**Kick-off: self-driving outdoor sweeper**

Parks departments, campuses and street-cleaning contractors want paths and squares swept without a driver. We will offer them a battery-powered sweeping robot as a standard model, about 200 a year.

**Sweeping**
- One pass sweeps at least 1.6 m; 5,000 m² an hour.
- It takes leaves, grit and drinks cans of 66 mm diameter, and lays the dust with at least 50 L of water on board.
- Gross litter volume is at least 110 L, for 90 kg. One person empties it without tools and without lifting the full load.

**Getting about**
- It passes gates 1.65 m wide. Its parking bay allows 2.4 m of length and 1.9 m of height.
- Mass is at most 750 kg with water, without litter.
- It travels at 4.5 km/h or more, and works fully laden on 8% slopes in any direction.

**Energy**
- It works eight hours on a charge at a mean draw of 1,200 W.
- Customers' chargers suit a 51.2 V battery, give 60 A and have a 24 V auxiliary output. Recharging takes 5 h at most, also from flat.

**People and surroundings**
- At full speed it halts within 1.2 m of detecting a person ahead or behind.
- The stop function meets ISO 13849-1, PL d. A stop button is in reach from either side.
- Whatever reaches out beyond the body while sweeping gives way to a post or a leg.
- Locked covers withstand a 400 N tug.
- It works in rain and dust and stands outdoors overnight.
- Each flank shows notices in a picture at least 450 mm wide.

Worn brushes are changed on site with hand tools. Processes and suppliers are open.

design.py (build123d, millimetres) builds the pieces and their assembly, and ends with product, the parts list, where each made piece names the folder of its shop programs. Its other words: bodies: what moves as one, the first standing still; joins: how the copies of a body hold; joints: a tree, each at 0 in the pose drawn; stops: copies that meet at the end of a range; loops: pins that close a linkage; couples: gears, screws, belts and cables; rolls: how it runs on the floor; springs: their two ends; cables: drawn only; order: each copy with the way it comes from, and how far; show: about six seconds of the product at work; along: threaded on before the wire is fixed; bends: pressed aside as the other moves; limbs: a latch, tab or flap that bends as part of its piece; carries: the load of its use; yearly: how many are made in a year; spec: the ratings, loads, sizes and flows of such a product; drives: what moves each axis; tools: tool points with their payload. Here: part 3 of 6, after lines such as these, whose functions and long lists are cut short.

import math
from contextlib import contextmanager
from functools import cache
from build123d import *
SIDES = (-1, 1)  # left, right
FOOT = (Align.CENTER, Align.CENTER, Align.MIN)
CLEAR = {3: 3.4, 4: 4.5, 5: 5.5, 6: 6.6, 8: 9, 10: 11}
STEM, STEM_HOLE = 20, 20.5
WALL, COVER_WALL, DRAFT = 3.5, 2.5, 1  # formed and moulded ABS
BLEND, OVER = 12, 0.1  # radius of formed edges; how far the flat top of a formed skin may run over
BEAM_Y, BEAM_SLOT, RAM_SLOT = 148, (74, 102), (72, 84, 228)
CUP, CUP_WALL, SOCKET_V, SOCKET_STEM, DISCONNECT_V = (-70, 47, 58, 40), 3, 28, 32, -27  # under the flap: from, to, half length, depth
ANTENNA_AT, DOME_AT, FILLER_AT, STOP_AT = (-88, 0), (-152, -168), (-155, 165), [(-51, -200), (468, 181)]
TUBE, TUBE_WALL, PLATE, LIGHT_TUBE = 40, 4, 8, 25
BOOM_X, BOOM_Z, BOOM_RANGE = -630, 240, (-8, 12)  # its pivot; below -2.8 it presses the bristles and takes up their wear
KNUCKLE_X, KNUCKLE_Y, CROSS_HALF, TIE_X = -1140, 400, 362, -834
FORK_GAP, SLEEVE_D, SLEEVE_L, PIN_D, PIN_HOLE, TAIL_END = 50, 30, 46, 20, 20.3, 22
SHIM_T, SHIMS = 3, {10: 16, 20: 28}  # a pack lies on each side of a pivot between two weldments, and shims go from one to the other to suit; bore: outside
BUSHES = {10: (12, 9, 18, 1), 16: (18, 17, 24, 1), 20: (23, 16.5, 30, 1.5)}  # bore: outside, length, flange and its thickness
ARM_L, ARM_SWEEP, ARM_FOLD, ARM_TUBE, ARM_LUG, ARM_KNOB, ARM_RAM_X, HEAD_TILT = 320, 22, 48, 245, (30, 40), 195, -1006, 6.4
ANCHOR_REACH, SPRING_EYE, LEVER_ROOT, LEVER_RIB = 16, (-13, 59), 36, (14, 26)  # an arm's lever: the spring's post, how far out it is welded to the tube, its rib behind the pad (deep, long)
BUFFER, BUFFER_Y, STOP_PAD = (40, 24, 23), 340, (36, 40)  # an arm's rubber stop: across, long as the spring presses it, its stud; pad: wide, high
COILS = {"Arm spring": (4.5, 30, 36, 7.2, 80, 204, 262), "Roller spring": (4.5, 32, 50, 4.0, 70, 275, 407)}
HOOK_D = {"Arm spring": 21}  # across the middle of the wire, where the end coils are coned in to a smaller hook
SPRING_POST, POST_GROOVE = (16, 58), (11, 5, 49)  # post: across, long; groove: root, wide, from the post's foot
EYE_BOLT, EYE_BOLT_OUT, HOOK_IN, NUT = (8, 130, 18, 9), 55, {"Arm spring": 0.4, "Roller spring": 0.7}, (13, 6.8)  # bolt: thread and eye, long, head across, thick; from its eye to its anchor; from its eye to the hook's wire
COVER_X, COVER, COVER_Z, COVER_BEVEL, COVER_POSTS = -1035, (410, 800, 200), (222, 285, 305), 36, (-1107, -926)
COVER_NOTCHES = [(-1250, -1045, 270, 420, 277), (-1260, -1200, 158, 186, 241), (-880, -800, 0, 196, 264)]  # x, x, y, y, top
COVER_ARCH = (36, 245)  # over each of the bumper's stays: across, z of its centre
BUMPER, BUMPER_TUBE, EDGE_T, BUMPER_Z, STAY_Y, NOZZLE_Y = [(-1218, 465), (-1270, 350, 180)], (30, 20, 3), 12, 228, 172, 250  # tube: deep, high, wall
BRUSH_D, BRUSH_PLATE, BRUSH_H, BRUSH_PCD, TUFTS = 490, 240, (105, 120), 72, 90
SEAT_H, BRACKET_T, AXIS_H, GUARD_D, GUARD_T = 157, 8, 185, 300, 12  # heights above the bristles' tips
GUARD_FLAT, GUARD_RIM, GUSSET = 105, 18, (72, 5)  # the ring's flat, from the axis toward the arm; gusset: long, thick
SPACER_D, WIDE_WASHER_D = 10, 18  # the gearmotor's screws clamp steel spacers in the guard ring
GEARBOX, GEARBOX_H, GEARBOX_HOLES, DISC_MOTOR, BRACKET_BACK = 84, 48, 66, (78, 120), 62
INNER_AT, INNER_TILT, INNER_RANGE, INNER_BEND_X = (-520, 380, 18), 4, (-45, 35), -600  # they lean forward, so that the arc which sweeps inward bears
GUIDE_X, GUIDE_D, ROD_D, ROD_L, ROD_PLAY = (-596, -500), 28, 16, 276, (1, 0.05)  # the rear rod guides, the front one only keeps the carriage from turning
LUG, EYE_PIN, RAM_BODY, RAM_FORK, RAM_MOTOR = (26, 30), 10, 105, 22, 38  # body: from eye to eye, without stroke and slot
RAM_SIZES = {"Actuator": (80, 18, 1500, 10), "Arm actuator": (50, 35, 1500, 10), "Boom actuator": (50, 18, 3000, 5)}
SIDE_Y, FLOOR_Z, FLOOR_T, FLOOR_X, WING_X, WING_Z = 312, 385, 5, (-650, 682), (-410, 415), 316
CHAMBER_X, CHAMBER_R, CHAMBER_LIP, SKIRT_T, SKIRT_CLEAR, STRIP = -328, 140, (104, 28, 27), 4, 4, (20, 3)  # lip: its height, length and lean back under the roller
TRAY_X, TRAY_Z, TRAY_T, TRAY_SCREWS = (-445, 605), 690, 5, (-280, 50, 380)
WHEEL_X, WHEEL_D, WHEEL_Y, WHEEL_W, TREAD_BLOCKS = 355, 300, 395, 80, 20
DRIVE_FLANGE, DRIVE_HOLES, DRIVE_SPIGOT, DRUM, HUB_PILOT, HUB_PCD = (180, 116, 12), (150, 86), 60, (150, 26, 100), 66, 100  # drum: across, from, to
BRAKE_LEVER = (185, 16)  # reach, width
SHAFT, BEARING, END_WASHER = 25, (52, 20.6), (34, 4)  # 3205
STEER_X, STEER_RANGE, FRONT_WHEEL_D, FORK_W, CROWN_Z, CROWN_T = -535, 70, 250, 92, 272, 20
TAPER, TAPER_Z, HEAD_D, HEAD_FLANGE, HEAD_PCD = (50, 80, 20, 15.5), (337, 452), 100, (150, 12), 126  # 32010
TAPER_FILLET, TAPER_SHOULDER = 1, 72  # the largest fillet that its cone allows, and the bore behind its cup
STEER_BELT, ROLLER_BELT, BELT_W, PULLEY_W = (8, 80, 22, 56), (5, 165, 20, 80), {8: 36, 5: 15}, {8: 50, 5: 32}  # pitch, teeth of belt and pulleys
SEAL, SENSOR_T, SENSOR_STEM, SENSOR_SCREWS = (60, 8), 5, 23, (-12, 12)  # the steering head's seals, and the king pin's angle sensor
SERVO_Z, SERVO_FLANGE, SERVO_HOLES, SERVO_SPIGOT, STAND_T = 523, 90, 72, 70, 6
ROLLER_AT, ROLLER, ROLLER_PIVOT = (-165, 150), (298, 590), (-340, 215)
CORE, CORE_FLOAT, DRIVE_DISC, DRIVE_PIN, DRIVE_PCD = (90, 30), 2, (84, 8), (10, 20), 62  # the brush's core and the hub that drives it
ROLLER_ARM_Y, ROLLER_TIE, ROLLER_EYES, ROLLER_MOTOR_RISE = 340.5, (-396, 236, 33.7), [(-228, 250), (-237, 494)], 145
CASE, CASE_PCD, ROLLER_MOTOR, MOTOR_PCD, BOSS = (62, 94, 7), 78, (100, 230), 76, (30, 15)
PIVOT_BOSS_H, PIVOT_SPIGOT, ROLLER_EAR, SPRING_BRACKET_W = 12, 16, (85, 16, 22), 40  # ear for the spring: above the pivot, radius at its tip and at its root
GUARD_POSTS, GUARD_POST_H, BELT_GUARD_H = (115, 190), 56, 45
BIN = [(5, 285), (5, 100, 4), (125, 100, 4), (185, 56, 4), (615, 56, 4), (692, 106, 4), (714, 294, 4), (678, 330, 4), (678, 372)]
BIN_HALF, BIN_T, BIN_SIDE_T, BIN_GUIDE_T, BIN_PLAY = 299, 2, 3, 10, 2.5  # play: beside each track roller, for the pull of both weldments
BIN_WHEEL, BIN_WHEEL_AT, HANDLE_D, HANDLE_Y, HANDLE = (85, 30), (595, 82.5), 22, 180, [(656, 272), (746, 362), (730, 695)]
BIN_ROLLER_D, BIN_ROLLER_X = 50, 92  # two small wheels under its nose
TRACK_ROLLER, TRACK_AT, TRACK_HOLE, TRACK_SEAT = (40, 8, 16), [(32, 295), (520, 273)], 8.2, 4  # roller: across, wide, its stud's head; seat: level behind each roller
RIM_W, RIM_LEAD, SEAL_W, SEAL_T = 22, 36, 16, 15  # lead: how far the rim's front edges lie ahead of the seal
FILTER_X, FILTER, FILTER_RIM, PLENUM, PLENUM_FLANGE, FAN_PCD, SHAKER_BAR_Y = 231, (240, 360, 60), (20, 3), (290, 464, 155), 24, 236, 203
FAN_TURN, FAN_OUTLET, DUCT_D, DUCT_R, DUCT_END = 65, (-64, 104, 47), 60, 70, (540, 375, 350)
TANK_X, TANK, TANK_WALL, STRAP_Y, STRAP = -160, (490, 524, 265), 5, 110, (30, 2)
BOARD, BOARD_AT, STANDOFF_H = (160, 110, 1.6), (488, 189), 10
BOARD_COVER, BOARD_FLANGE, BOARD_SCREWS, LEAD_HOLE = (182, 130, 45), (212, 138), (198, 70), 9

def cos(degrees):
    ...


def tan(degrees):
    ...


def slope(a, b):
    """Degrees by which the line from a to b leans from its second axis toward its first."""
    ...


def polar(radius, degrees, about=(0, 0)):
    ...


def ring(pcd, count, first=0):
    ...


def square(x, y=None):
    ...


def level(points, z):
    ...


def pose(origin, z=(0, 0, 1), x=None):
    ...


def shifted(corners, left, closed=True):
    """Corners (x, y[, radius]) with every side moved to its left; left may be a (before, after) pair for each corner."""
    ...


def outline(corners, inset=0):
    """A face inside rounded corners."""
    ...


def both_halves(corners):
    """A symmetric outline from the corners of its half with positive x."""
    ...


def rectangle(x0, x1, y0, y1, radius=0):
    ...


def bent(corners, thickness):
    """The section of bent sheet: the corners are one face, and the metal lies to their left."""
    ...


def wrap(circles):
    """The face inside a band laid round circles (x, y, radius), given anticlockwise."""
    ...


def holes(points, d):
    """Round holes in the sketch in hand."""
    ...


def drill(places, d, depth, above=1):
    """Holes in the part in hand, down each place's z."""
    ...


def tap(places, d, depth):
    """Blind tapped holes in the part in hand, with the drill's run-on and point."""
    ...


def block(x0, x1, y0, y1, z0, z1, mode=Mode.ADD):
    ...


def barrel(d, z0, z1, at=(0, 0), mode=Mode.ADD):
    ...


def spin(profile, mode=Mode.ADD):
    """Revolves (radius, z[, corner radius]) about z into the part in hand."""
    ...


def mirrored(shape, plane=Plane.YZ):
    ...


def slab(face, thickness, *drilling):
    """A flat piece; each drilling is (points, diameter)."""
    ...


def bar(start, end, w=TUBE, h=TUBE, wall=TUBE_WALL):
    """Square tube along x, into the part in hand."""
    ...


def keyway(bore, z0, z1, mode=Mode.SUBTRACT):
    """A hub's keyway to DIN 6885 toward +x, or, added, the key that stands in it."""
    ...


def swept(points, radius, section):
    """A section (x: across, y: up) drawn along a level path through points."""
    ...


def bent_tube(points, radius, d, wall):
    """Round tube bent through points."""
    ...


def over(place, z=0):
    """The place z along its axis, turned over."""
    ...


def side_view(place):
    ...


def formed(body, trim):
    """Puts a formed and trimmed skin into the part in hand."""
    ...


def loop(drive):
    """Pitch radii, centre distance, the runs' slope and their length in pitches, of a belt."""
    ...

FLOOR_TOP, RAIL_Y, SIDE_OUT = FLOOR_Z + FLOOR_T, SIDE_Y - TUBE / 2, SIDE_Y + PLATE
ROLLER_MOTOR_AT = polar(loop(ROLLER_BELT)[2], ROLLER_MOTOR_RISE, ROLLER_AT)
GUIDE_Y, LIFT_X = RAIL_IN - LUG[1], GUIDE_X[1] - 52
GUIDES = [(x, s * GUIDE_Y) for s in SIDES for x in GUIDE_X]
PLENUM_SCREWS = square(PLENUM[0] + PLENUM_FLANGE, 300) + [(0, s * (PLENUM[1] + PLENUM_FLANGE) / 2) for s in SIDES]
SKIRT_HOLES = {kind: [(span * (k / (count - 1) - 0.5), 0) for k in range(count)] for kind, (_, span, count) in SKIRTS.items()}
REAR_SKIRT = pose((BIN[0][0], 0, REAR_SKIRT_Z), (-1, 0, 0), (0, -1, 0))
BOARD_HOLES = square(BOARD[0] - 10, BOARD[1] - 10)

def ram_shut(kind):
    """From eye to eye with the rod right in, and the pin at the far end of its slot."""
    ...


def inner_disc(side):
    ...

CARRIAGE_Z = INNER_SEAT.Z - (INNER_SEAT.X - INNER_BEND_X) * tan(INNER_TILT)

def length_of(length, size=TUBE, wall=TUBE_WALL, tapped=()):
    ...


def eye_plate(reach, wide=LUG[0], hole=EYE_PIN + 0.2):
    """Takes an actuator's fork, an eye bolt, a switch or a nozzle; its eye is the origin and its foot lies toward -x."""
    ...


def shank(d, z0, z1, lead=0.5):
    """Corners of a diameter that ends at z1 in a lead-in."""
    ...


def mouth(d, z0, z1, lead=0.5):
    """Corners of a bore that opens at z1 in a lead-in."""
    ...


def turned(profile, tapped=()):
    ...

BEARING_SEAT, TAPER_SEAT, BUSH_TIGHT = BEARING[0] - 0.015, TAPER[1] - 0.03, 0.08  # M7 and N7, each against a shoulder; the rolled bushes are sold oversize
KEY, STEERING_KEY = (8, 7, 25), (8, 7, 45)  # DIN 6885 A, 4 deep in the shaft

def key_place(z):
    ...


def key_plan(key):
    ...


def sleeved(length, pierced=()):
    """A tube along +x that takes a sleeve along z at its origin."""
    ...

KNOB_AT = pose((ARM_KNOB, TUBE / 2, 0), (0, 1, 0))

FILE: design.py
def make_arm_tube():
    """Its end is bored out for the spigot, through the tube's seam and whatever its walls stray."""
    with BuildPart() as tube:
        add(sleeved(ARM_TUBE, [KNOB_AT]))
        drill([pose((ARM_TUBE, 0, 0), (1, 0, 0))], SPIGOT_BORE, SPIGOT_L)
    return tube.part


PAD_AT = (-TUBE / 2 - BUFFER[1], BUFFER_Y + STOP_PAD[0] / 2 - KNUCKLE_Y)  # the outer edge of the right stop pad's face, from the arm's pivot


def make_spring_lever():  # on the front of an arm's tail; its finger reaches along the boom's bar and backs the stop pad
    (face, edge), (deep, long) = PAD_AT, LEVER_RIB
    on_arm = lambda x, y, *radius: (*polar(math.hypot(x, y), ARM_SWEEP - slope((0, 0), (x, y))), *radius)
    back = face - PLATE
    finger = [on_arm(*corner) for corner in ((back - deep, edge, 30), (back - 4, edge - long), (back, edge - long), (back, edge), (face, edge))]
    return slab(outline([(LEVER_ROOT, TUBE / 2), (*polar(20, 80, SPRING_EYE), 15), *finger, (-TAIL_END, TUBE / 2)]), PLATE, ([SPRING_EYE], SPRING_POST[0] + 0.2))


def make_stop_pad():  # meets the rubber stop, and the arm's switch senses its end
    return slab(Rectangle(*STOP_PAD), PLATE)


def post_profile():
    (d, length), (root, wide, at) = SPRING_POST, POST_GROOVE
    return [(0, 0), *shank(d, at - wide / 2, 0)[::-1], (root / 2, at - wide / 2), (root / 2, at + wide / 2), *shank(d, at + wide / 2, length, 1), (0, length)]


def make_spring_post():  # a spring's hook turns in its groove
    return turned(post_profile())


def arm_place(side):
    return Pos(KNUCKLE_X, side * KNUCKLE_Y, BOOM_Z) * Rot(0, 0, side * (90 - ARM_SWEEP))


def arm_post(side):
    """The foot of an arm's spring post, which hangs down from its lever; its x runs along the spring."""
    return pose((arm_place(side) * Pos(SPRING_EYE[0], side * SPRING_EYE[1], PLATE / 2)).position, (0, 0, -1), (0, -side, 0))


def spring_l(name):
    """From the middle of one hook's wire to the middle of the other's."""
    return COILS[name][-1] + COILS[name][0]


def spring_place(name, post):
    """A spring's end on its post, z along the spring and x in the plane of its hooks."""
    return post * pose((-POST_GROOVE[0] / 2 - COILS[name][0] / 2, 0, POST_GROOVE[2]), (1, 0, 0), (0, 1, 0))


def bolt_place(name, post):
    """The eye of the bolt that draws a spring tight, z along its shank."""
    return spring_place(name, post) * Pos(0, 0, spring_l(name) + HOOK_IN[name])


def make_spring_anchor():
    """Takes an arm spring's eye bolt, ahead of the boom's bar and below it."""
    (x, z), front, low = side_view(bolt_place("Arm spring", arm_post(1))), KNUCKLE_X - TUBE / 2, BOOM_Z - FORK_GAP / 2
    with BuildSketch() as anchor:
        add(wrap([(x, z, LUG[0] / 2), (KNUCKLE_X, low, 14), (front, BOOM_Z, 14)]))
        add(outline(rectangle(front, front + 2 * TUBE, low, low + 2 * FORK_GAP)), mode=Mode.SUBTRACT)
    return slab(anchor.sketch, PLATE, ([(x, z)], CLEAR[8]))


def make_spring(name):  # bought; its coils are drawn as a tube
    wire, outside, *_ = COILS[name]
    r, length = HOOK_D.get(name, outside - wire) / 2, spring_l(name)
    wall = lambda out: [(r + out, 2 * r), *[((outside - wire) / 2 + out, 2 * r + 2 * wire)] * (name in HOOK_D), ((outside - wire) / 2 + out, length / 2)]
    with BuildPart() as spring:
        with BuildLine(Plane.XZ) as hook:
            Line((r, 2 * r + 2), (r, r))
            CenterArc((0, r), r, 0, -190)
        with BuildSketch(Plane.XY.offset(2 * r + 2)):
            with Locations((r, 0)):
                Circle(wire / 2 - 0.05)
        sweep(path=hook.wire())
        spin(wall(wire / 2) + wall(-wire / 2)[::-1])
        mirror(about=Plane.XY.offset(length / 2))
    return spring.part


def make_boom_bar():
    with BuildPart() as tube:
        bar(-CROSS_HALF, CROSS_HALF, TUBE, FORK_GAP)
        drill([pose((s * BUFFER_Y, TUBE / 2, 0), (0, 1, 0)) for s in SIDES], CLEAR[8], TUBE_WALL + 1)  # for the rubber stops
    return tube.part


def make_boom_tie():
    return length_of(2 * BEAM_Y - TUBE)


def make_knuckle():
    with BuildSketch() as knuckle:
        add(wrap([(0, 0, 26), (CROSS_HALF - KNUCKLE_Y - 50, 0, 14)]))
    return slab(knuckle.sketch, PLATE, ([(0, 0)], PIN_HOLE))


def make_bumper_stay():
    back, front, half = KNUCKLE_X - TUBE / 2, BUMPER[1][0] + BUMPER_TUBE[0] / 2, BUMPER_TUBE[1] / 2 - BUMPER_TUBE[2]
    return slab(outline([(back, BUMPER_Z - 12), (back, BUMPER_Z + 32), (back - 30, BUMPER_Z + 20, 20), (front, BUMPER_Z + half), (front, BUMPER_Z - half)]), PLATE)


BUMPER_PATH = [(x, s * y, 0) for s in SIDES for x, y, *_ in BUMPER[::-s]]


def make_bumper():
    deep, high, wall = BUMPER_TUBE
    return swept(BUMPER_PATH, BUMPER[1][2], outline(rectangle(-deep / 2, deep / 2, -high / 2, high / 2, wall)) - outline(rectangle(wall - deep / 2, deep / 2 - wall, wall - high / 2, high / 2 - wall)))


def make_safety_edge():
    """Bought: a rubber profile with a contact strip inside, stuck along the bumper's front."""
    root, half = BUMPER_TUBE[0] / 2, BUMPER_TUBE[1] / 2 - 1
    return swept(BUMPER_PATH, BUMPER[1][2], outline([(root, -half), (root + EDGE_T, -half, 7), (root + EDGE_T, half, 7), (root, half)]))


COVER_POST_H = COVER_Z[2] - WALL - BOOM_Z - TUBE / 2
COVER_FIX = [(x - COVER_X, s * BEAM_Y) for x in COVER_POSTS for s in SIDES]


def post(high):
    with BuildPart() as bar_end:
        barrel(ROD_D, 0, high)
        tap([Pos(0, 0, high)], 6, 16)
    return bar_end.part


def make_cover_post():
    return post(COVER_POST_H)


@cache
def cover_body(inset):
    foot, knee, top = (z - COVER_Z[0] for z in COVER_Z)
    edge = shifted([(-20 * tan(3), -20), (knee * tan(3), knee), (COVER_BEVEL, top), (100, top)], -inset, False)
    plan = rectangle(-COVER[0] / 2, COVER[0] / 2, -COVER[1] / 2, COVER[1] / 2, COVER[2])
    with BuildPart() as body:
        loft([Pos(0, 0, z) * outline(plan, step) for step, z, _ in edge[:3]], ruled=True)
        fillet([edge for edge in body.edges() if edge.bounding_box().min.Z > knee / 2 and edge.bounding_box().size.Z < 0.1], BLEND - inset)
    return body.part


def cover_trim():
    return outline(rectangle(-COVER[0] / 2, COVER[0] / 2, -COVER[1] / 2, COVER[1] / 2, COVER[2]), -20)


def cover_notches():
    return [(x0 - COVER_X, x1 - COVER_X, *sorted((s * y0 or -s * y1, s * y1)), -1, top - COVER_Z[0]) for x0, x1, y0, y1, top in COVER_NOTCHES for s in SIDES[:1 + bool(y0)]]


COVER_ARCHES = [pose((-COVER[0] / 2, s * STAY_Y, COVER_ARCH[1] - COVER_Z[0]), (-1, 0, 0)) for s in SIDES]


def make_boom_cover():
    with BuildPart() as cover:
        formed(cover_body, cover_trim())
        for notch in cover_notches():
            block(*notch, Mode.SUBTRACT)
        drill(level(COVER_FIX, COVER_Z[2] - COVER_Z[0]), CLEAR[6], 6)
        drill(COVER_ARCHES, COVER_ARCH[0], 8)
    return cover.part


# The discs' pieces stand on the axis of the disc, with z = 0 at the bristles' tips and the arm toward -x.
SPIGOT_BORE, SPIGOT_L = 34, 90
SPIGOT_D = SPIGOT_BORE - 0.15

SPIGOT = [(0, -BRACKET_T), *shank(20, 0, -BRACKET_T)[::-1], *shank(SPIGOT_D, 0, SPIGOT_L, 1), (0, SPIGOT_L)]
DISC_HUB = [*mouth(PIN_D, 130, BRUSH_H[1])[:0:-1], *mouth(PIN_D, 130, 148)[1:], *shank(40, BRUSH_H[1] + 10, 148, 1)[::-1], (45, BRUSH_H[1] + 10), (45, BRUSH_H[1])]


BRACKET_TOP, BRACKET_HALF = AXIS_H + 32, GEARBOX / 2 + 3


def make_head_bracket():
    seat = SEAT_H - BRACKET_T
    with BuildPart() as bracket:
        extrude(Plane.XZ * bent([(-BRACKET_BACK, BRACKET_TOP), (-BRACKET_BACK, seat, 2 * BRACKET_T + 1), (BRACKET_HALF, seat)], BRACKET_T), BRACKET_HALF, both=True)
        drill(level(square(GEARBOX_HOLES), SEAT_H), CLEAR[6], BRACKET_T)
        drill([Pos(0, 0, SEAT_H)], 46, BRACKET_T)
        drill([pose((-BRACKET_BACK, 0, AXIS_H), (-1, 0, 0))], 20.5, BRACKET_T + 1)
    return bracket.part


def make_gusset():
    """Welded to each edge of a head bracket."""
    back, tip, seat, top = -BRACKET_BACK, GUSSET[0] - BRACKET_BACK, SEAT_H - BRACKET_T / 2, BRACKET_TOP
    return slab(outline([(back + BRACKET_T / 2, top), (back + BRACKET_T / 2, seat, 1.5 * BRACKET_T), (tip, seat), (tip, SEAT_H), (back + BRACKET_T, top)]), GUSSET[1])


def make_spigot():
    """The knob screws into its cross hole, which holds the disc at its tilt."""
    with BuildPart() as spigot:
        spin(SPIGOT)
        drill([pose((SPIGOT_D / 2, 0, ARM_L - BRACKET_BACK - ARM_KNOB), (1, 0, 0))], 8, SPIGOT_D + 1)
    return spigot.part


def make_guard_ring():
    with BuildPart() as guard:
        with BuildSketch() as plan:
            Circle(GUARD_D / 2)
            split(bisect_by=Plane.YZ.offset(-GUARD_FLAT))
            fillet(plan.vertices().group_by(Axis.X)[0], 6)
            with BuildSketch(mode=Mode.PRIVATE) as windows:
                Circle(GUARD_D / 2 - GUARD_RIM)
                split(bisect_by=Plane.YZ.offset(GUARD_RIM - GUARD_FLAT))
                Circle(68, mode=Mode.SUBTRACT)
                for turn in (0, 60, 120):
                    Rectangle(GUARD_D, 22, rotation=turn, mode=Mode.SUBTRACT)
                fillet(windows.vertices(), 6)
            add(windows.sketch, mode=Mode.SUBTRACT)
            holes(square(GEARBOX_HOLES), SPACER_D + 0.2)
            holes([(0, 0)], 46)
        extrude(amount=GUARD_T)
    return guard.part


def make_disc_hub():
    with BuildPart() as hub:
        spin(DISC_HUB)
        keyway(PIN_D, BRUSH_H[1], 150)
        drill(level(ring(BRUSH_PCD, 3, 60), BRUSH_H[1] + 10), 6, 11)
    return hub.part


@cache
def make_right_carriage():
    """A level strip under the rods, and a tab for the gearmotor that rises aft from a bend."""
    tip, half = (inner_disc(1) * Pos(0, -GEARBOX / 2 - 5, SEAT_H)).position, GEARBOX / 2 + 5
    front, rear, inner, outer = INNER_BEND_X - 45, GUIDE_X[1] + 20, GUIDE_Y - 22, GUIDE_Y + 22
    with BuildPart() as carriage:
        extrude(Plane.XZ * bent([(tip.X, tip.Z), (INNER_BEND_X, CARRIAGE_Z, 20), (front, CARRIAGE_Z)], PLATE), 500, both=True)
        extrude(outline([(front, inner, 20), (INNER_BEND_X - 5, inner), (INNER_BEND_X - 5, INNER_AT[1] - half, 4), (0, INNER_AT[1] - half), (0, INNER_AT[1] + half), (front, INNER_AT[1] + half, 20)]),
                300, dir=(0, 0, 1), mode=Mode.INTERSECT)
        extrude(Pos(0, 0, CARRIAGE_Z) * outline([(INNER_BEND_X - 10, inner), (rear, inner, 10), (rear, outer, 10), (INNER_BEND_X - 10, outer)]), PLATE, dir=(0, 0, -1))
        drill(level(GUIDES[2:], CARRIAGE_Z), CLEAR[8], PLATE)  # the rods line up in their guides before they are screwed tight
        drill([inner_disc(1) * p for p in level(square(GEARBOX_HOLES), SEAT_H)], CLEAR[6], PLATE + 1)
        drill([inner_disc(1) * Pos(0, 0, SEAT_H)], 46, PLATE + 1)
    return carriage.part


def make_left_carriage():
    return mirrored(make_right_carriage(), Plane.XZ)


def lift_rod(play):
    with BuildPart() as rod:
        barrel(ROD_D - play, 0, ROD_L)
        tap([over(Pos()), Pos(0, 0, ROD_L)], 8, 20)
    return rod.part


def make_steady_rod():
    return lift_rod(ROD_PLAY[0])


def make_guide_rod():
    return lift_rod(ROD_PLAY[1])


# ---- Roller

ARM_IN, ARM_OUT = ROLLER_ARM_Y - PLATE / 2, ROLLER_ARM_Y + PLATE / 2
# The brush sits between a driving hub on the left and an idler on the right. Two knobs free the idler; the brush then slides off its
# pins and comes out through the bin's bay. Cases and shafts are drawn from the arm's inner face, z outward.
CASE_TOP = 19.5
RACE = (CASE_TOP - 4 - BEARING[1], CASE_TOP - 4)  # the bearing's faces
ROLLER_END, CORE_END, PIN_OUT = ARM_IN + RACE[1], ROLLER[1] / 2 - ARM_IN, DRIVE_PIN[1] - DRIVE_DISC[1]
ROLLER_KEY_Z, ROLLER_TIP = RACE[1] + PULLEY_W[5] / 2, RACE[1] + PULLEY_W[5]
ROLLER_SHAFT = [(0, CORE_END - PIN_OUT), *shank(CORE[1] - 0.3, CORE_END, CORE_END - PIN_OUT, 2)[::-1], (DRIVE_DISC[0] / 2, CORE_END), (DRIVE_DISC[0] / 2, CORE_END + DRIVE_DISC[1]),
                (16, CORE_END + DRIVE_DISC[1]), (16, RACE[0]), *shank(SHAFT, RACE[0], ROLLER_TIP - 0.2), (0, ROLLER_TIP - 0.2)]
IDLER_SHAFT = [(0, CORE_END - 22), *shank(CORE[1] - 0.3, CORE_END + CORE_FLOAT, CORE_END - 22, 3)[::-1], (18, CORE_END + CORE_FLOAT), (18, CORE_END + 12), (16, CORE_END + 14),
               (16, RACE[0]), *shank(SHAFT, RACE[0], RACE[1] - 0.2), (0, RACE[1] - 0.2)]
BEARING_CASE = [*mouth(BEARING_SEAT, RACE[1], RACE[0])[::-1], (22, RACE[1]), (22, CASE_TOP), *shank(CASE[0], PLATE + CASE[2], CASE_TOP, 1)[::-1], (CASE[1] / 2, PLATE + CASE[2]), (CASE[1] / 2, PLATE),
                *shank(CASE[0], PLATE, RACE[0], 1)]
CASE_SCREWS = [polar(CASE_PCD / 2, ROLLER_MOTOR_RISE + 45 + 90 * k, ROLLER_AT) for k in range(4)]


EAR_AT, SPRING_BRACKET_REACH = (ROLLER_PIVOT[0], ROLLER_PIVOT[1] + ROLLER_EAR[0]), ARM_IN + POST_GROOVE[2] - SIDE_OUT
PIVOT_BOSS = [(0, -PLATE), *shank(PIVOT_SPIGOT, 0, -PLATE)[::-1], *shank(BOSS[0], 0, PIVOT_BOSS_H), (0, PIVOT_BOSS_H)]


def make_pivot_boss():
    """Its spigot finds the side plate's hole; both are drilled and tapped in one line, once the chassis is welded."""
    with BuildPart() as boss:
        spin(PIVOT_BOSS)
        barrel(8, -PLATE, PIVOT_BOSS_H, mode=Mode.SUBTRACT)
    return boss.part


def make_spring_bracket():
    return eye_plate(SPRING_BRACKET_REACH, SPRING_BRACKET_W, CLEAR[8])


def roller_arm(end, screws, ears=()):
    """The bushes' seats in both arms are reamed in one line, once the frame is welded."""
    with BuildSketch() as arm:
        add([wrap([(*ROLLER_AT, CASE[1] / 2 + 3), end, (*ROLLER_TIE[:2], 28)]), *ears])
        holes([ROLLER_AT], CASE[0] + 0.3)
        holes(screws, 8)
        holes([ROLLER_PIVOT], BUSHES[10][0])
        holes([ROLLER_TIE[:2]], ROLLER_TIE[2] + 0.3)
    return arm.sketch


def make_lift_arm():
    (x, z), (_, tip, root) = ROLLER_PIVOT, ROLLER_EAR
    ear = wrap([(*EAR_AT, tip), (x - root, z + root / 2, root), (x + root, z + root / 2, root)])
    return slab(roller_arm((*ROLLER_EYES[0], LUG[0] / 2), CASE_SCREWS[::2], [ear]), PLATE, ([ROLLER_EYES[0]], EYE_PIN + 0.2), ([EAR_AT], SPRING_POST[0] + 0.2))


def make_motor_arm():
    with BuildSketch() as arm:
        add(roller_arm((*ROLLER_MOTOR_AT, ROLLER_MOTOR[0] / 2 + 1), CASE_SCREWS))
        for point, d in [(ROLLER_MOTOR_AT, 44)] + [(polar(MOTOR_PCD / 2, ROLLER_MOTOR_RISE + 45 + 90 * k, ROLLER_MOTOR_AT), CLEAR[6]) for k in range(4)]:
            with Locations(point):  # slots, to tighten the belt
                SlotOverall(d + 3, d, rotation=ROLLER_MOTOR_RISE, mode=Mode.SUBTRACT)
    return slab(arm.sketch, PLATE)


def make_guard_post():
    return post(GUARD_POST_H)


@cache
def belt_guard_body(inset):
    """The roller's axis is the origin, and the motor lies toward +x."""
    small, large, apart, *_ = loop(ROLLER_BELT)
    plan = lambda z: wrap([(x, 0, r - inset - (z - BELT_GUARD_H) * tan(4)) for x, r in ((0, large + 11), (apart, small + 18))])
    with BuildPart() as body:
        loft([Pos(0, 0, z) * plan(z) for z in (-30, BELT_GUARD_H - inset)], ruled=True)
        fillet(body.edges().group_by(Axis.Z)[-1], BLEND - inset)
    return body.part


def make_belt_guard():
    with BuildPart() as guard:
        formed(belt_guard_body, outline(rectangle(-150, 400, -150, 150)))
        drill([Pos(x, 0, BELT_GUARD_H) for x in GUARD_POSTS], CLEAR[6], 6)
    return guard.part


def make_roller_tie():
    with BuildPart() as tie:
        barrel(ROLLER_TIE[2], -ARM_OUT, ARM_OUT)
        barrel(ROLLER_TIE[2] - 8, -ARM_OUT, ARM_OUT, mode=Mode.SUBTRACT)
    return tie.part


def make_bearing_case():
    with BuildPart() as case:
        spin(BEARING_CASE)
        drill(level(ring(CASE_PCD, 4, 45), PLATE + CASE[2]), CLEAR[8], CASE[2] + 1)
    return case.part


def make_roller_shaft():
    with BuildPart() as shaft:
        spin(ROLLER_SHAFT)
        tap([Pos(0, 0, ROLLER_TIP - 0.2)], 8, 20)
        extrude(key_place(ROLLER_KEY_Z) * key_plan(KEY), 5, dir=(1, 0, 0), mode=Mode.SUBTRACT)
        drill(level(ring(DRIVE_PCD, 4, 45), CORE_END + DRIVE_DISC[1]), DRIVE_PIN[0], DRIVE_DISC[1] + 1)
    return shaft.part


def make_idler_shaft():
    return turned(IDLER_SHAFT, [Pos(0, 0, RACE[1] - 0.2)])


# ---- Bin

BIN_IN, BIN_BACK, BIN_TOP = BIN_HALF - BIN_SIDE_T, *BIN[-1]
HANDLE_PATH, HANDLE_R = [(x, s * HANDLE_Y, z) for s in SIDES for x, z in HANDLE[::-s]], 50
BIN_SHOULDER = pose(((BIN[-3][0] + BIN[-2][0]) / 2, 0, (BIN[-3][1] + BIN[-2][1]) / 2), (1, 0, 1), (0, 1, 0))  # the handle passes through this bevel
BIN_ROLLER_AT = (BIN_ROLLER_X, BIN_WHEEL_AT[1] - (BIN_WHEEL[0] - BIN_ROLLER_D) / 2)


def make_bin_shell():
    with BuildPart() as shell:
        extrude(Plane.XZ * bent(BIN, BIN_T), BIN_IN, both=True)
        drill([BIN_SHOULDER * Pos(s * HANDLE_Y, 0) for s in SIDES], HANDLE_D + 0.2, BIN_T + 1)
        drill([REAR_SKIRT * Pos(*p) for p in SKIRT_HOLES["rear"]], CLEAR[5], BIN_T + 1)
    return shell.part


def make_bin_side():
    x, z = BIN_ROLLER_AT
    ear = [(x - 40, BIN[1][1]), (x - 22, z - 17, 10), (x + 22, z - 17, 10), (BIN[3][0], BIN[3][1])]  # carries a small wheel
    return slab(outline([(BIN[0][0], BIN_TOP), BIN[1], *ear, *BIN[4:]]), BIN_SIDE_T, (TRACK_AT, TRACK_HOLE))


def make_handle_plate():  # spans the bin inside and takes the handle's ends
    return slab(outline(rectangle(-BIN_IN, BIN_IN, -25, 25)), FLOOR_T)


def rim_plan(inset, wide, lead):
    """A band along both sides and the back of the bin's top, whose front edges lie so far ahead of the seal's."""
    outer, front, back = BIN_HALF - inset, BIN[0][0] + RIM_LEAD - lead, BIN_BACK - inset
    return outline([(x, y) for y, x in both_halves([(outer, back), (outer, front), (outer - wide, front), (outer - wide, back - wide - lead)])])


def make_bin_rim():
    """Its front edges have passed under the seal before the guides lift it into the foam."""
    return slab(rim_plan(0, RIM_W, RIM_LEAD), BIN_T)


def make_bin_seal():
    return slab(rim_plan((RIM_W - SEAL_W) / 2, SEAL_W, 0), SEAL_T)


def make_handle():
    return bent_tube(HANDLE_PATH, HANDLE_R, HANDLE_D, 2)


def make_latch():
    """A turn button; its blade hangs toward -y, behind the bin."""
    with BuildSketch() as latch:
        add(wrap([(0, 0, 20), (0, -42, 11)]))
        SlotOverall(64, 14)
    return slab(latch.sketch, PLATE, ([(0, 0)], 10.5))


# ---- Air and water

PLENUM_DRAFT = 5


@cache
def plenum_body(inset):
    w, d, h = PLENUM
    plan = rectangle(-w / 2, w / 2, -d / 2, d / 2, 30)
    with BuildPart() as body:
        loft([Pos(0, 0, z) * outline(plan, inset / cos(PLENUM_DRAFT) + (z - WALL) * tan(PLENUM_DRAFT)) for z in (-10, h - inset)], ruled=True)
        fillet(body.edges().group_by(Axis.Z)[-1], 12 - inset)
        block(-w, w, -d, d, -20, WALL - inset)
    return body.part


def plenum_trim():
    with BuildSketch() as trim:
        RectangleRounded(PLENUM[0] + 2 * PLENUM_FLANGE, PLENUM[1] + 2 * PLENUM_FLANGE, 30)
        Circle(50, mode=Mode.SUBTRACT)
    return trim.sketch


def make_plenum():
    with BuildPart() as plenum:
        formed(plenum_body, plenum_trim())
        drill(level(PLENUM_SCREWS, WALL), CLEAR[5], WALL)
        drill(level(ring(FAN_PCD, 4, FAN_TURN), PLENUM[2]), CLEAR[4], WALL + 1)
        drill([Pos(0, -170, PLENUM[2])], LEAD_HOLE, WALL + 1)  # the shaker's lead, in a grommet
    return plenum.part


def hat(span, high, reach, width, thickness, radius):
    """A strip bent over a block, its feet toward +x and -x, into the part in hand."""
    corners = both_halves([(reach, 0), (span / 2, 0, thickness + max(thickness, 3)), (span / 2, high, radius)])
    extrude(Plane.XZ * bent(corners[::-1], thickness), width / 2, both=True)


SHAKER_Z = FILTER[2] - FLOOR_T + TRAY_T


def make_shaker_bar():
    """The filter is drawn up against it."""
    with BuildPart() as shaker_bar:
        hat(FILTER[1] + 2 * TRAY_T, SHAKER_Z - TRAY_T, SHAKER_BAR_Y + 12, 80, TRAY_T, TRAY_T)
        drill(level(square(2 * SHAKER_BAR_Y, 50), TRAY_T), CLEAR[5], TRAY_T)
        drill(level([(0, s * 28) for s in SIDES], SHAKER_Z), 5, TRAY_T)
    return shaker_bar.part


TANK_R, TANK_OUTLET, TANK_MOUTH, TANK_MOUTH_D = 25, pose((-TANK[0] / 2, 40, 40), (-1, 0, 0)), Pos(FILLER_AT[0] - TANK_X, FILLER_AT[1], TANK[2]), 46


def tank_body(inset):
    with BuildPart() as body:
        with Locations((0, 0, TANK[2] / 2)):
            Box(*(size - 2 * inset for size in TANK))
        fillet(body.edges(), TANK_R - inset)
        with Locations(*[(0, y, z) for y in (-215, -50, 50, 215) for z in (-32, TANK[2] + 32)]):  # ribs
            Cylinder(40 + inset, TANK[0] + 2, rotation=(0, 90, 0), mode=Mode.SUBTRACT)
    return body.part


def make_tank():
    with BuildPart() as tank:
        add(tank_body(0))
        add(tank_body(TANK_WALL), mode=Mode.SUBTRACT)
        drill([TANK_MOUTH], TANK_MOUTH_D, TANK_WALL + 1)
        drill([TANK_OUTLET], STEM, TANK_WALL + 1)
    return tank.part


def make_strap():
    with BuildPart() as strap:
        hat(TANK[0], TANK[2], TANK[0] / 2 + 34, *STRAP, TANK_R)
        drill([Pos(s * (TANK[0] / 2 + 22), 0, STRAP[1]) for s in SIDES], CLEAR[5], STRAP[1])
    return strap.part


BOARD_PLUGS = {name: (-60 + 24 * (k % 6), (BOARD[1] / 2 - 7) * SIDES[k // 6]) for k, name in enumerate(
    ("Supply", "Rear indicators", "Safety", "Pilot", "Panel", "CAN", "Pump", "Valve", "Shaker", "Front lamps", "Rear lamps", "Indicators"))}


@cache
def board_cover_body(inset):
    w, d, h = BOARD_COVER
    plan = rectangle(-w / 2, w / 2, -d / 2, d / 2, 14)
    with BuildPart() as body:
        loft([Pos(0, 0, z) * outline(plan, inset + (z - WALL) * tan(3)) for z in (-10, h - inset)], ruled=True)
        fillet(body.edges().group_by(Axis.Z)[-1], 7 - inset)
        block(-w, w, -d, d, -20, WALL - inset)
    return body.part


def board_cover_trim():
    return outline(rectangle(-BOARD_FLANGE[0] / 2, BOARD_FLANGE[0] / 2, -BOARD_FLANGE[1] / 2, BOARD_FLANGE[1] / 2, 10))


def make_board_cover():
    """Keeps water and dust off the board; each lead passes a grommet over its plug."""
    with BuildPart() as cover:
        formed(board_cover_body, board_cover_trim())
        drill(level(square(*BOARD_SCREWS), WALL), CLEAR[5], WALL)
        drill(level(BOARD_PLUGS.values(), BOARD_COVER[2]), LEAD_HOLE, WALL + 1)
    return cover.part


def make_board_gasket():
    w, d, _ = BOARD_COVER
    return slab(board_cover_trim() - outline(rectangle(-w / 2, w / 2, -d / 2, d / 2, 14), WALL), SKIRT_T, (square(*BOARD_SCREWS), 6))


def make_board():
    return slab(outline(rectangle(-BOARD[0] / 2, BOARD[0] / 2, -BOARD[1] / 2, BOARD[1] / 2)), BOARD[2], (BOARD_HOLES, 3.2))


# ---- Bought fasteners and bearings

CAP_HEADS = {3: (5.5, 2.5), 4: (7, 3), 5: (8.5, 4), 6: (10, 5), 8: (13, 6), 10: (16, 8)}  # across, key
BUTTON_HEADS = {4: (7.6, 2.2, 2.5), 5: (9.5, 2.75, 3), 6: (10.5, 3.3, 4), 8: (14, 4.4, 5)}  # across, high, key
LOCK_NUTS = {5: (8, 4.7, 6.2, 7.5, 6.4), 8: (13, 6.8, 9.2, 12.2, 10.4)}  # across, high at the flats, high, collar's root and tip
WASHER_T, WAVE_WASHER = 1.6, (10.2, 16, 0.3, 2.2)  # bore, outside, sheet, working height


def hexagon(across, z0, z1, mode=Mode.ADD):
    extrude(Pos(0, 0, z0) * outline(ring(across / cos(30), 6)), z1 - z0, dir=(0, 0, 1), mode=mode)


def make_cap_screw(d, length):
    across, key = CAP_HEADS[d]
    with BuildPart() as screw:
        spin([(0, -length), (d / 2, -length), (d / 2, 0), *shank(across, 0, d, d / 10), (0, d)])
        hexagon(key, d / 2, d, Mode.SUBTRACT)
    return screw.part


def make_button_screw(d, length):
    across, high, key = BUTTON_HEADS[d]
    with BuildPart() as screw:
        spin([(0, -length), (d / 2, -length), (d / 2, 0), (across / 2, 0), (across / 2, high, high * 0.8), (0, high)])
        hexagon(key, high * 0.4, high, Mode.SUBTRACT)
    return screw.part


def make_flange_screw(d, length):
    with BuildPart() as screw:
        add(make_button_screw(d, length))
        barrel(11.8, 0, 0.9)
    return screw.part


def make_dowel(d, length):
    return slab(Circle(d / 2), length)


def make_tapping_screw(d, length):
    with BuildPart() as screw:
        spin([(0, -length), (0.4, -length), (d / 2, 0.8 * d - length), (d / 2, 0), (4, 0), (4, 3.4, 1.5), (0, 3.4)])
        for x, y in ((2, 0.5), (0.5, 2)):
            block(-x, x, -y, y, 1.5, 4, Mode.SUBTRACT)
    return screw.part


def make_shoulder_screw(length):
    """ISO 7379, 10 with an M8 end; the shoulder seats on z = 0."""
    with BuildPart() as screw:
        spin([(0, -13), (4, -13), (4, 0), (4.99, 0), (4.99, length + 0.2), *shank(16, length + 0.2, length + 7.2), (0, length + 7.2)])
        hexagon(5, length + 3, length + 8, Mode.SUBTRACT)
    return screw.part


def collar(bore, outside, high):
    return slab(Circle(outside / 2), high, ([(0, 0)], bore))


def make_washer(d):
    return collar(d + 0.4, 2 * d, WASHER_T)


def make_wide_washer():
    return collar(6.4, WIDE_WASHER_D, WASHER_T)


def make_spacer():
    return collar(6.4, SPACER_D, GUARD_T)


def make_shim_pack(bore):  # its shims are drawn as one
    return collar(bore + 0.1, SHIMS[bore], SHIM_T)


def make_lock_nut(d):
    across, flats, high, root, tip = LOCK_NUTS[d]
    with BuildPart() as nut:
        hexagon(across, 0, flats)
        spin([(0, flats), (root / 2, flats), (tip / 2, high), (0, high)])
        barrel(d, 0, high, mode=Mode.SUBTRACT)
    return nut.part


def make_nut():
    with BuildPart() as nut:
        hexagon(NUT[0], 0, NUT[1])
        barrel(EYE_BOLT[0], 0, NUT[1], mode=Mode.SUBTRACT)
    return nut.part


def make_eye_bolt():
    """DIN 444; its eye is the origin, and its shank runs along z."""
    d, length, head, thick = EYE_BOLT
    with BuildPart() as bolt:
        spin([(0, 0), *shank(d, 0, length), (0, length)])
        Cylinder(head / 2, thick, rotation=(0, 90, 0))
        Cylinder(d / 2, thick, rotation=(0, 90, 0), mode=Mode.SUBTRACT)
    return bolt.part


def make_bonding_nut():
    with BuildPart() as nut:
        barrel(16, 0, 1.2)
        hexagon(7, 0, 4.4)
        barrel(4, 0, 4.4, mode=Mode.SUBTRACT)
    return nut.part


def make_set_screw(d, length):
    with BuildPart() as screw:
        spin([(0, 0), *shank(d, 0, -length), (0, -length)])
        hexagon(d / 2, -d / 2, 0, Mode.SUBTRACT)
    return screw.part


def make_wave_washer():
    bore, outside, thick, high = WAVE_WASHER
    rims = [Edge.make_spline([(*polar(d / 2, turn), (high - thick) / 2 * (1 + cos(3 * turn))) for turn in range(0, 360, 10)], periodic=True) for d in (bore, outside)]
    with BuildPart() as washer:
        extrude(Face.make_surface_from_curves(*rims), thick, dir=(0, 0, 1))
    return washer.part


def make_panel_nut(d=STEM):
    with BuildPart() as nut:
        hexagon(d + 6, -6, 0)
        barrel(d, -6, 0, mode=Mode.SUBTRACT)
    return nut.part


def make_stop_nut():
    return make_panel_nut(22)


def make_filler_nut():
    return make_panel_nut(40)


def make_socket_nut():
    return make_panel_nut(SOCKET_STEM)


def make_nozzle_nut():
    return make_panel_nut(EYE_PIN)


def make_eye_pin():
    r, groove = EYE_PIN / 2, -RAM_FORK - 0.2
    return turned([(0, groove - 3.5), (r - 0.5, groove - 3.5), (r, groove - 3), (r, groove - 1.05), (4, groove - 1.05), (4, groove), (r, groove), (r, 0), (7, 0), (7, 3), (0, 3)])


def make_eye_clip():
    with BuildSketch() as clip:
        Circle(8)
        Circle(4, mode=Mode.SUBTRACT)
        add(outline([(0, -3.4), (9, -3.4), (9, 3.4), (0, 3.4)]), mode=Mode.SUBTRACT)
    return slab(clip.sketch, 1)


def make_bush(bore):
    outside, length, flange, thick = BUSHES[bore]
    return turned([(bore / 2 + 0.04, thick - length), *shank(outside + BUSH_TIGHT, 0, thick - length, 0.3)[::-1], (flange / 2, 0), (flange / 2, thick), (bore / 2 + 0.04, thick)])


def make_key(key):
    return slab(key_plan(key), key[1])


def make_shaft_seal():
    lip, outside, wide = SEAL[0] / 2, TAPER[1] / 2, SEAL[1]
    return turned([(lip + 1.5, 0), (outside, 0), (outside, wide), (outside - 2, wide), (outside - 2, 2), (lip + 3, 2), (lip + 3, wide - 2), (lip + 1, wide - 2), (lip - 0.3, wide - 3.5)])


def across_race(half):
    """A ring's section from the (radius, z) corners of its lower half."""
    return half + [(r, BEARING[1] - z) for r, z in half[::-1]]


def make_bearing_inner():
    return turned(across_race([(SHAFT / 2, 0), (17, 0), (17, 2.5), (22, 2.5)]))


def make_bearing_outer():  # with its seals
    return turned(across_race([(BEARING[0] / 2, 0), (22.05, 0), (22.05, 0.5), (17.05, 0.5), (17.05, 2.45), (22.05, 2.45)]))


TAPER_RACE = [(TAPER[1] / 2 - 6, 0), (TAPER[1] / 2 - 2, TAPER[3])]


def make_taper_cup():
    return turned([(TAPER[1] / 2, 0), (TAPER[1] / 2, TAPER[3]), *TAPER_RACE[::-1]])


def make_taper_cone():
    return turned([*[(r - 0.06, z) for r, z in TAPER_RACE], (TAPER[0] / 2 + 6, TAPER[2]), *mouth(TAPER[0], 0, TAPER[2], TAPER_FILLET)[::-1]])


# ---- Bought belts and their pulleys: the small wheel turns about z, the large one further along +x

def on_loop(drive, step, out=0):
    """The point so many pitches along, clockwise from the top of the small wheel, and out from the pitch line."""
    r1, r2, apart, lean, straight = loop(drive)
    pitch, _, n1, n2 = drive
    wrapped = n2 * (0.5 - lean / 180)
    if step < straight:
        return polar(step * pitch, -lean, polar(r1 + out, 90 - lean))
    if step < straight + wrapped:
        return polar(r2 + out, 90 - lean - (step - straight) * 360 / n2, (apart, 0))
    if step < 2 * straight + wrapped:
        return polar((step - straight - wrapped) * pitch, 180 + lean, polar(r2 + out, lean - 90, (apart, 0)))
    return polar(r1 + out, lean - 90 - (step - 2 * straight - wrapped) * 360 / n1)


def loop_face(drive, out):
    r1, r2, apart, *_ = loop(drive)
    return wrap([(0, 0, r1 + out), (apart, 0, r2 + out)])


def gaps(drive, large):
    """Places of a wheel's tooth gaps on its pitch circle, x outward."""
    lean, straight = loop(drive)[3:]
    count = drive[2 + large]
    return [Rot(0, 0, 90 - lean - (k + large * (-straight % 1)) * 360 / count) * Pos(loop(drive)[large], 0) for k in range(count)]


def land(drive):
    """How far inside the pitch line a belt lies on its pulleys."""
    return {8: 0.69, 5: 0.57}[drive[0]]


def belt(drive):
    pitch, width = drive[0], BELT_W[drive[0]]
    tooth = [(-0.3, 0), (-0.14, 0.36), (0.14, 0.36), (0.3, 0)]  # along and deep, in pitches
    with BuildPart() as band:
        with BuildSketch(Plane.XY.offset(-width / 2)):
            add(loop_face(drive, 0.2 * pitch))
            add(outline([on_loop(drive, (k + u) % drive[1], -land(drive) - deep * pitch) for k in range(drive[1]) for u, deep in tooth]), mode=Mode.SUBTRACT)
        extrude(amount=width)
    return band.part


def pulley(drive, large, bore, hub):
    pitch, half, end, radius = drive[0], BELT_W[drive[0]] / 2 + 1, PULLEY_W[drive[0]] / 2, loop(drive)[large] - land(drive)
    groove = [(0, -0.37), (0, 0.37), (-0.42, 0.2), (-0.42, -0.2)]
    with BuildPart() as wheel:
        with BuildSketch():
            Circle(radius)
            add([place * outline([(u * pitch - land(drive) * (u < 0), v * pitch) for u, v in groove]) for place in gaps(drive, large)], mode=Mode.SUBTRACT)
        extrude(amount=half, both=True)
        for s in SIDES:
            if large:
                barrel(2 * radius - 22, s * 4, s * half, mode=Mode.SUBTRACT)
            else:
                barrel(2 * radius + 7, s * half, s * (half + 1))
        barrel(hub, -end, end)
        barrel(bore, -end, end, mode=Mode.SUBTRACT)
        keyway(bore, -end, end)
    return wheel.part


def make_steering_belt():
    return belt(STEER_BELT)


def make_servo_pulley():
    return pulley(STEER_BELT, 0, PIN_D, 36)


def make_steering_pulley():
    return pulley(STEER_BELT, 1, SHAFT, SEAL[0])


def make_roller_belt():
    return belt(ROLLER_BELT)


PULLEY_SCREW = pose((0, -11, 3.25 - PULLEY_W[5] / 2), (0, -1, 0))


def make_motor_pulley():
    with BuildPart() as wheel:
        add(pulley(ROLLER_BELT, 0, 12, 22))
        drill([PULLEY_SCREW], 4, 6)
    return wheel.part


def make_roller_pulley():
    return pulley(ROLLER_BELT, 1, SHAFT, 38)


# ---- Bought wheels and brushes

RIM_Y0 = SIDE_OUT + DRUM[2]  # the face that a rear wheel is bolted to


def make_rear_wheel():
    r, near, far = WHEEL_D / 2, WHEEL_Y - WHEEL_W / 2 - RIM_Y0, WHEEL_Y + WHEEL_W / 2 - RIM_Y0
    with BuildPart() as wheel:
        spin([(HUB_PILOT / 2 + 0.1, 0), (96, 0, 6), (100, near + 6), (106, near), (r, near, 14), (r, far, 14), (106, far), (100, far - 6), (96, 6, 6), (HUB_PILOT / 2 + 0.1, 6)])
        with Locations(*[Rot(0, 0, 180 * k / TREAD_BLOCKS) * Pos(r, 0, (near, far)[k % 2]) for k in range(2 * TREAD_BLOCKS)]):
            Box(28, 16, WHEEL_W - 14, mode=Mode.SUBTRACT)
        drill(level(ring(HUB_PCD, 5), 6), CLEAR[8], 6)
    return wheel.part


def plain_wheel(d, width, hub, bore):
    half = [(bore / 2 + 0.02, hub / 2), (bore, hub / 2), (bore + 3, width / 6), (0.33 * d, width / 6), (0.35 * d, width / 2), (d / 2, width / 2, width / 5)]
    return turned(half + [(c[0], -c[1], *c[2:]) for c in half[::-1]])


def make_front_wheel():  # its two ball bearings are drawn as a plain bore
    return plain_wheel(FRONT_WHEEL_D, WHEEL_W, FORK_W - 1, PIN_D)


def make_bin_wheel():
    return plain_wheel(BIN_WHEEL[0], BIN_WHEEL[1] - 2, BIN_WHEEL[1] - 0.6, 10.2)


def make_bin_roller():
    wide = BIN_WHEEL[1] - 0.6
    return turned([(5.12, -wide / 2), (BIN_ROLLER_D / 2, -wide / 2, 4), (BIN_ROLLER_D / 2, wide / 2, 4), (5.12, wide / 2)])


TRACK_OUT, TRACK_THREAD = SIDE_Y - BIN_HALF - BIN_PLAY, 14


def make_track_stud():  # with the inner ring of its roller's ball bearing
    with BuildPart() as stud:
        spin([(0, -TRACK_THREAD), *shank(8, 0, -TRACK_THREAD)[::-1], *shank(TRACK_ROLLER[2], 0, TRACK_OUT - 0.5), (0, TRACK_OUT - 0.5)])
        hexagon(5, TRACK_OUT - 5, TRACK_OUT, Mode.SUBTRACT)
    return stud.part


def make_track_roller():
    d, wide, head = TRACK_ROLLER
    return turned([(head / 2 + 0.04, TRACK_OUT - wide), (d / 2, TRACK_OUT - wide, 1), (d / 2, TRACK_OUT, 1), (head / 2 + 0.04, TRACK_OUT)])


def make_disc_brush():
    low, high = BRUSH_H
    with BuildPart() as plate:
        spin([(20, low), (BRUSH_PLATE / 2 - 26, low), (BRUSH_PLATE / 2 - 26, low + 1.5), (BRUSH_PLATE / 2 - 2, low + 1.5), (BRUSH_PLATE / 2, low + 4), (BRUSH_PLATE / 2, high, 3), (20, high)])
        drill(level(ring(BRUSH_PCD, 3, 60), high), CLEAR[6], high - low)
    return plate.part


def make_bristles():  # each tuft of 1.5 mm bristles is drawn as one
    low, tuft = BRUSH_H[0], outline([(-3, -2.6), (3, 0), (-3, 2.6)])
    rows = [(BRUSH_PLATE / 2 - 7, BRUSH_D / 2 - 3, 0), (BRUSH_PLATE / 2 - 19, BRUSH_D / 2 - 22, 0.5)]  # root, tip, stagger
    with BuildPart() as bristles:
        spin(rectangle(BRUSH_PLATE / 2 - 26, BRUSH_PLATE / 2 - 2, low, low + 1.5))
        add([Rot(0, 0, 360 * (k + stagger) / TUFTS) * Solid.extrude(Pos(tip, 0) * tuft, (root - tip, 0, low)) for root, tip, stagger in rows for k in range(TUFTS)])
    return bristles.part


def make_roller_brush():
    d, length = ROLLER
    with BuildPart() as roller:
        barrel(CORE[0], -length / 2, length / 2)
        with Locations(*[Rot(0, 0, 60 * row + 5 * abs(k - 8.5)) * Pos(d / 4 + 20, 0, (k - 8.5) * length / 18) for row in range(6) for k in range(18)]):
            Box(d / 2 - 40.1, 7, 24)
        barrel(CORE[1], -length / 2, length / 2, mode=Mode.SUBTRACT)
        for end in (Pos(0, 0, length / 2), over(Pos(), -length / 2)):  # it can be turned end for end
            drill([end * Pos(*p) for p in ring(DRIVE_PCD, 4, 45)], DRIVE_PIN[0] + 0.3, PIN_OUT + 2)
    return roller.part


# ---- Bought drives

def plug(place, d=14, high=8):
    """A connector on the unit in hand."""
    with Locations(place):
        Cylinder(d / 2, high, align=FOOT)

def output(d, tip, shoulder, root):
    """A drive's output shaft along z: keyed from its tip to a shoulder, and tapped in its end."""
    way = math.copysign(1, root - tip)
    with BuildPart() as shaft:
        barrel(d, tip, shoulder)
        barrel(d + 6, shoulder, root)
        keyway(d, tip + 3 * way, shoulder - 2 * way, Mode.ADD)
        if d > 12:
            drill([pose((0, 0, tip), (0, 0, -way))], 8, 20, 0)
    return shaft.part


DISC_PLUG = pose((1 - DISC_MOTOR[0] / 2, 0, SEAT_H + GEARBOX_H + 34), (-1, 0, 0))


def make_disc_motor():
    top = SEAT_H + GEARBOX_H + DISC_MOTOR[1]
    with BuildPart() as motor:
        extrude(Pos(0, 0, SEAT_H) * outline(rectangle(-GEARBOX / 2, GEARBOX / 2, -GEARBOX / 2, GEARBOX / 2, 6)), GEARBOX_H, dir=(0, 0, 1))
        spin([(0, 149), (22.5, 149), (22.5, SEAT_H + 1), (DISC_MOTOR[0] / 2, SEAT_H + 1), (DISC_MOTOR[0] / 2, top, 3), (0, top)])
        for s in SIDES:  # brush caps
            plug(pose((s * (DISC_MOTOR[0] / 2 - 3), 0, top - 26), (s, 0, 0)), 24, 13)
        plug(DISC_PLUG)
        barrel(PIN_D + 6.1, 149, SEAT_H + 30, mode=Mode.SUBTRACT)
        drill([over(place) for place in level(square(GEARBOX_HOLES), SEAT_H)], 6, 15, 0)
    return motor.part


def make_disc_shaft():
    return output(PIN_D, BRUSH_H[1] + 0.2, 148, SEAT_H + 29.9)


def fork(way, slot=0):
    """An actuator's fork round the origin, its root toward way along z; a slot runs from the pin toward the root."""
    with BuildPart() as eye:
        extrude(Plane.XZ * outline(rectangle(-11, 11, -11 * way, (20 + slot) * way, 9)), RAM_FORK / 2, both=True)
        block(-11, 11, -RAM_FORK / 2, RAM_FORK / 2, slot * way, (20 + slot) * way)
        block(-12, 12, -PLATE / 2 - 0.2, PLATE / 2 + 0.2, -12 * way, (16 + slot) * way, Mode.SUBTRACT)
        with BuildSketch(Plane.XZ):
            with Locations((0, slot * way / 2)):
                SlotOverall(slot + EYE_PIN + 0.1, EYE_PIN + 0.1, rotation=90) if slot else Circle(EYE_PIN / 2 + 0.05)
        extrude(amount=RAM_FORK, both=True, mode=Mode.SUBTRACT)
    add(eye.part)


RAM_PLUG = over(Pos(RAM_MOTOR, 0, 16))


def make_actuator(kind):
    """Its rear eye is the origin, the pin along y, the rod along z and the motor toward +x."""
    with BuildPart() as case:
        fork(1)
        extrude(Pos(0, 0, 16) * wrap([(0, 0, 18.5), (RAM_MOTOR, 0, 19)]), 28, dir=(0, 0, 1))
        barrel(33, 44, RAM_BODY + RAM_SIZES[kind][0] - 21)
        barrel(36, 44, 116, (RAM_MOTOR, 0))
        barrel(12, 116, 120, (RAM_MOTOR, 0))
        plug(RAM_PLUG, 12, 4)
        barrel(22.1, 30, ram_shut(kind), mode=Mode.SUBTRACT)
    return case.part


def make_actuator_rod(kind):
    slot = RAM_SIZES[kind][1]
    with BuildPart() as rod:
        fork(-1, slot)
        barrel(22, 30 - ram_shut(kind), -19 - slot)
    return rod.part


DRIVE_PLUG = pose((0, 0, DRIVE_FLANGE[2] + 1), (0, 1, 0)) * Pos(0, 0, DRIVE_FLANGE[1] / 2 - 8)


def make_wheel_drive():  # the fixed part, which holds motor, brake and encoder; z runs outward from the side plate
    w, h, thick = DRIVE_FLANGE
    with BuildPart() as stator:
        extrude(outline(rectangle(-w / 2, w / 2, -h / 2, h / 2, 14)), thick, dir=(0, 0, 1))
        spin([(0, 1 - PLATE), *shank(DRIVE_SPIGOT, 0, 1 - PLATE, 1)[::-1], (55, 0), (55, DRUM[1]), (DRUM[0] / 2 - 8, DRUM[1]), (DRUM[0] / 2 - 8, DRUM[2] - 22), (0, DRUM[2] - 22)])
        plug(DRIVE_PLUG, 20, 20)
        block(0, BRAKE_LEVER[0], -BRAKE_LEVER[1] / 2, BRAKE_LEVER[1] / 2, thick + 2, DRUM[1] - 2)  # frees the brake by hand; it is drawn fixed
        drill(level(square(*DRIVE_HOLES), thick), CLEAR[10], thick)
    return stator.part


def make_wheel_drum():
    d, start, end = DRUM
    with BuildPart() as drum:
        spin([(d / 2 - 7.95, start), (d / 2, start), (d / 2, end), *shank(HUB_PILOT, end, end + 6, 1), (0, end + 6), (0, end - 21.9), (d / 2 - 7.95, end - 21.9)])
        drill(level(ring(HUB_PCD, 5), end), 8, 18, 0)
    return drum.part


SERVO_PLUG = pose((29, 0, SERVO_Z + 150), (1, 0, 0))


def make_servo():
    with BuildPart() as servo:
        extrude(Pos(0, 0, SERVO_Z) * outline(rectangle(-SERVO_FLANGE / 2, SERVO_FLANGE / 2, -SERVO_FLANGE / 2, SERVO_FLANGE / 2, 6)), 10, dir=(0, 0, 1))
        barrel(SERVO_SPIGOT, SERVO_Z - 4, SERVO_Z)
        barrel(78, SERVO_Z, SERVO_Z + 80)
        extrude(Pos(0, 0, SERVO_Z + 80) * outline(rectangle(-30, 30, -30, 30, 6)), 95, dir=(0, 0, 1))
        plug(SERVO_PLUG, 18)
        barrel(PIN_D + 6.1, SERVO_Z - 4, SERVO_Z + 30, mode=Mode.SUBTRACT)
        with BuildSketch(Plane.XY.offset(SERVO_Z)):
            with Locations(*square(SERVO_HOLES)):
                SlotOverall(CLEAR[6] + 4, CLEAR[6], rotation=90)
        extrude(amount=10, mode=Mode.SUBTRACT)
    return servo.part
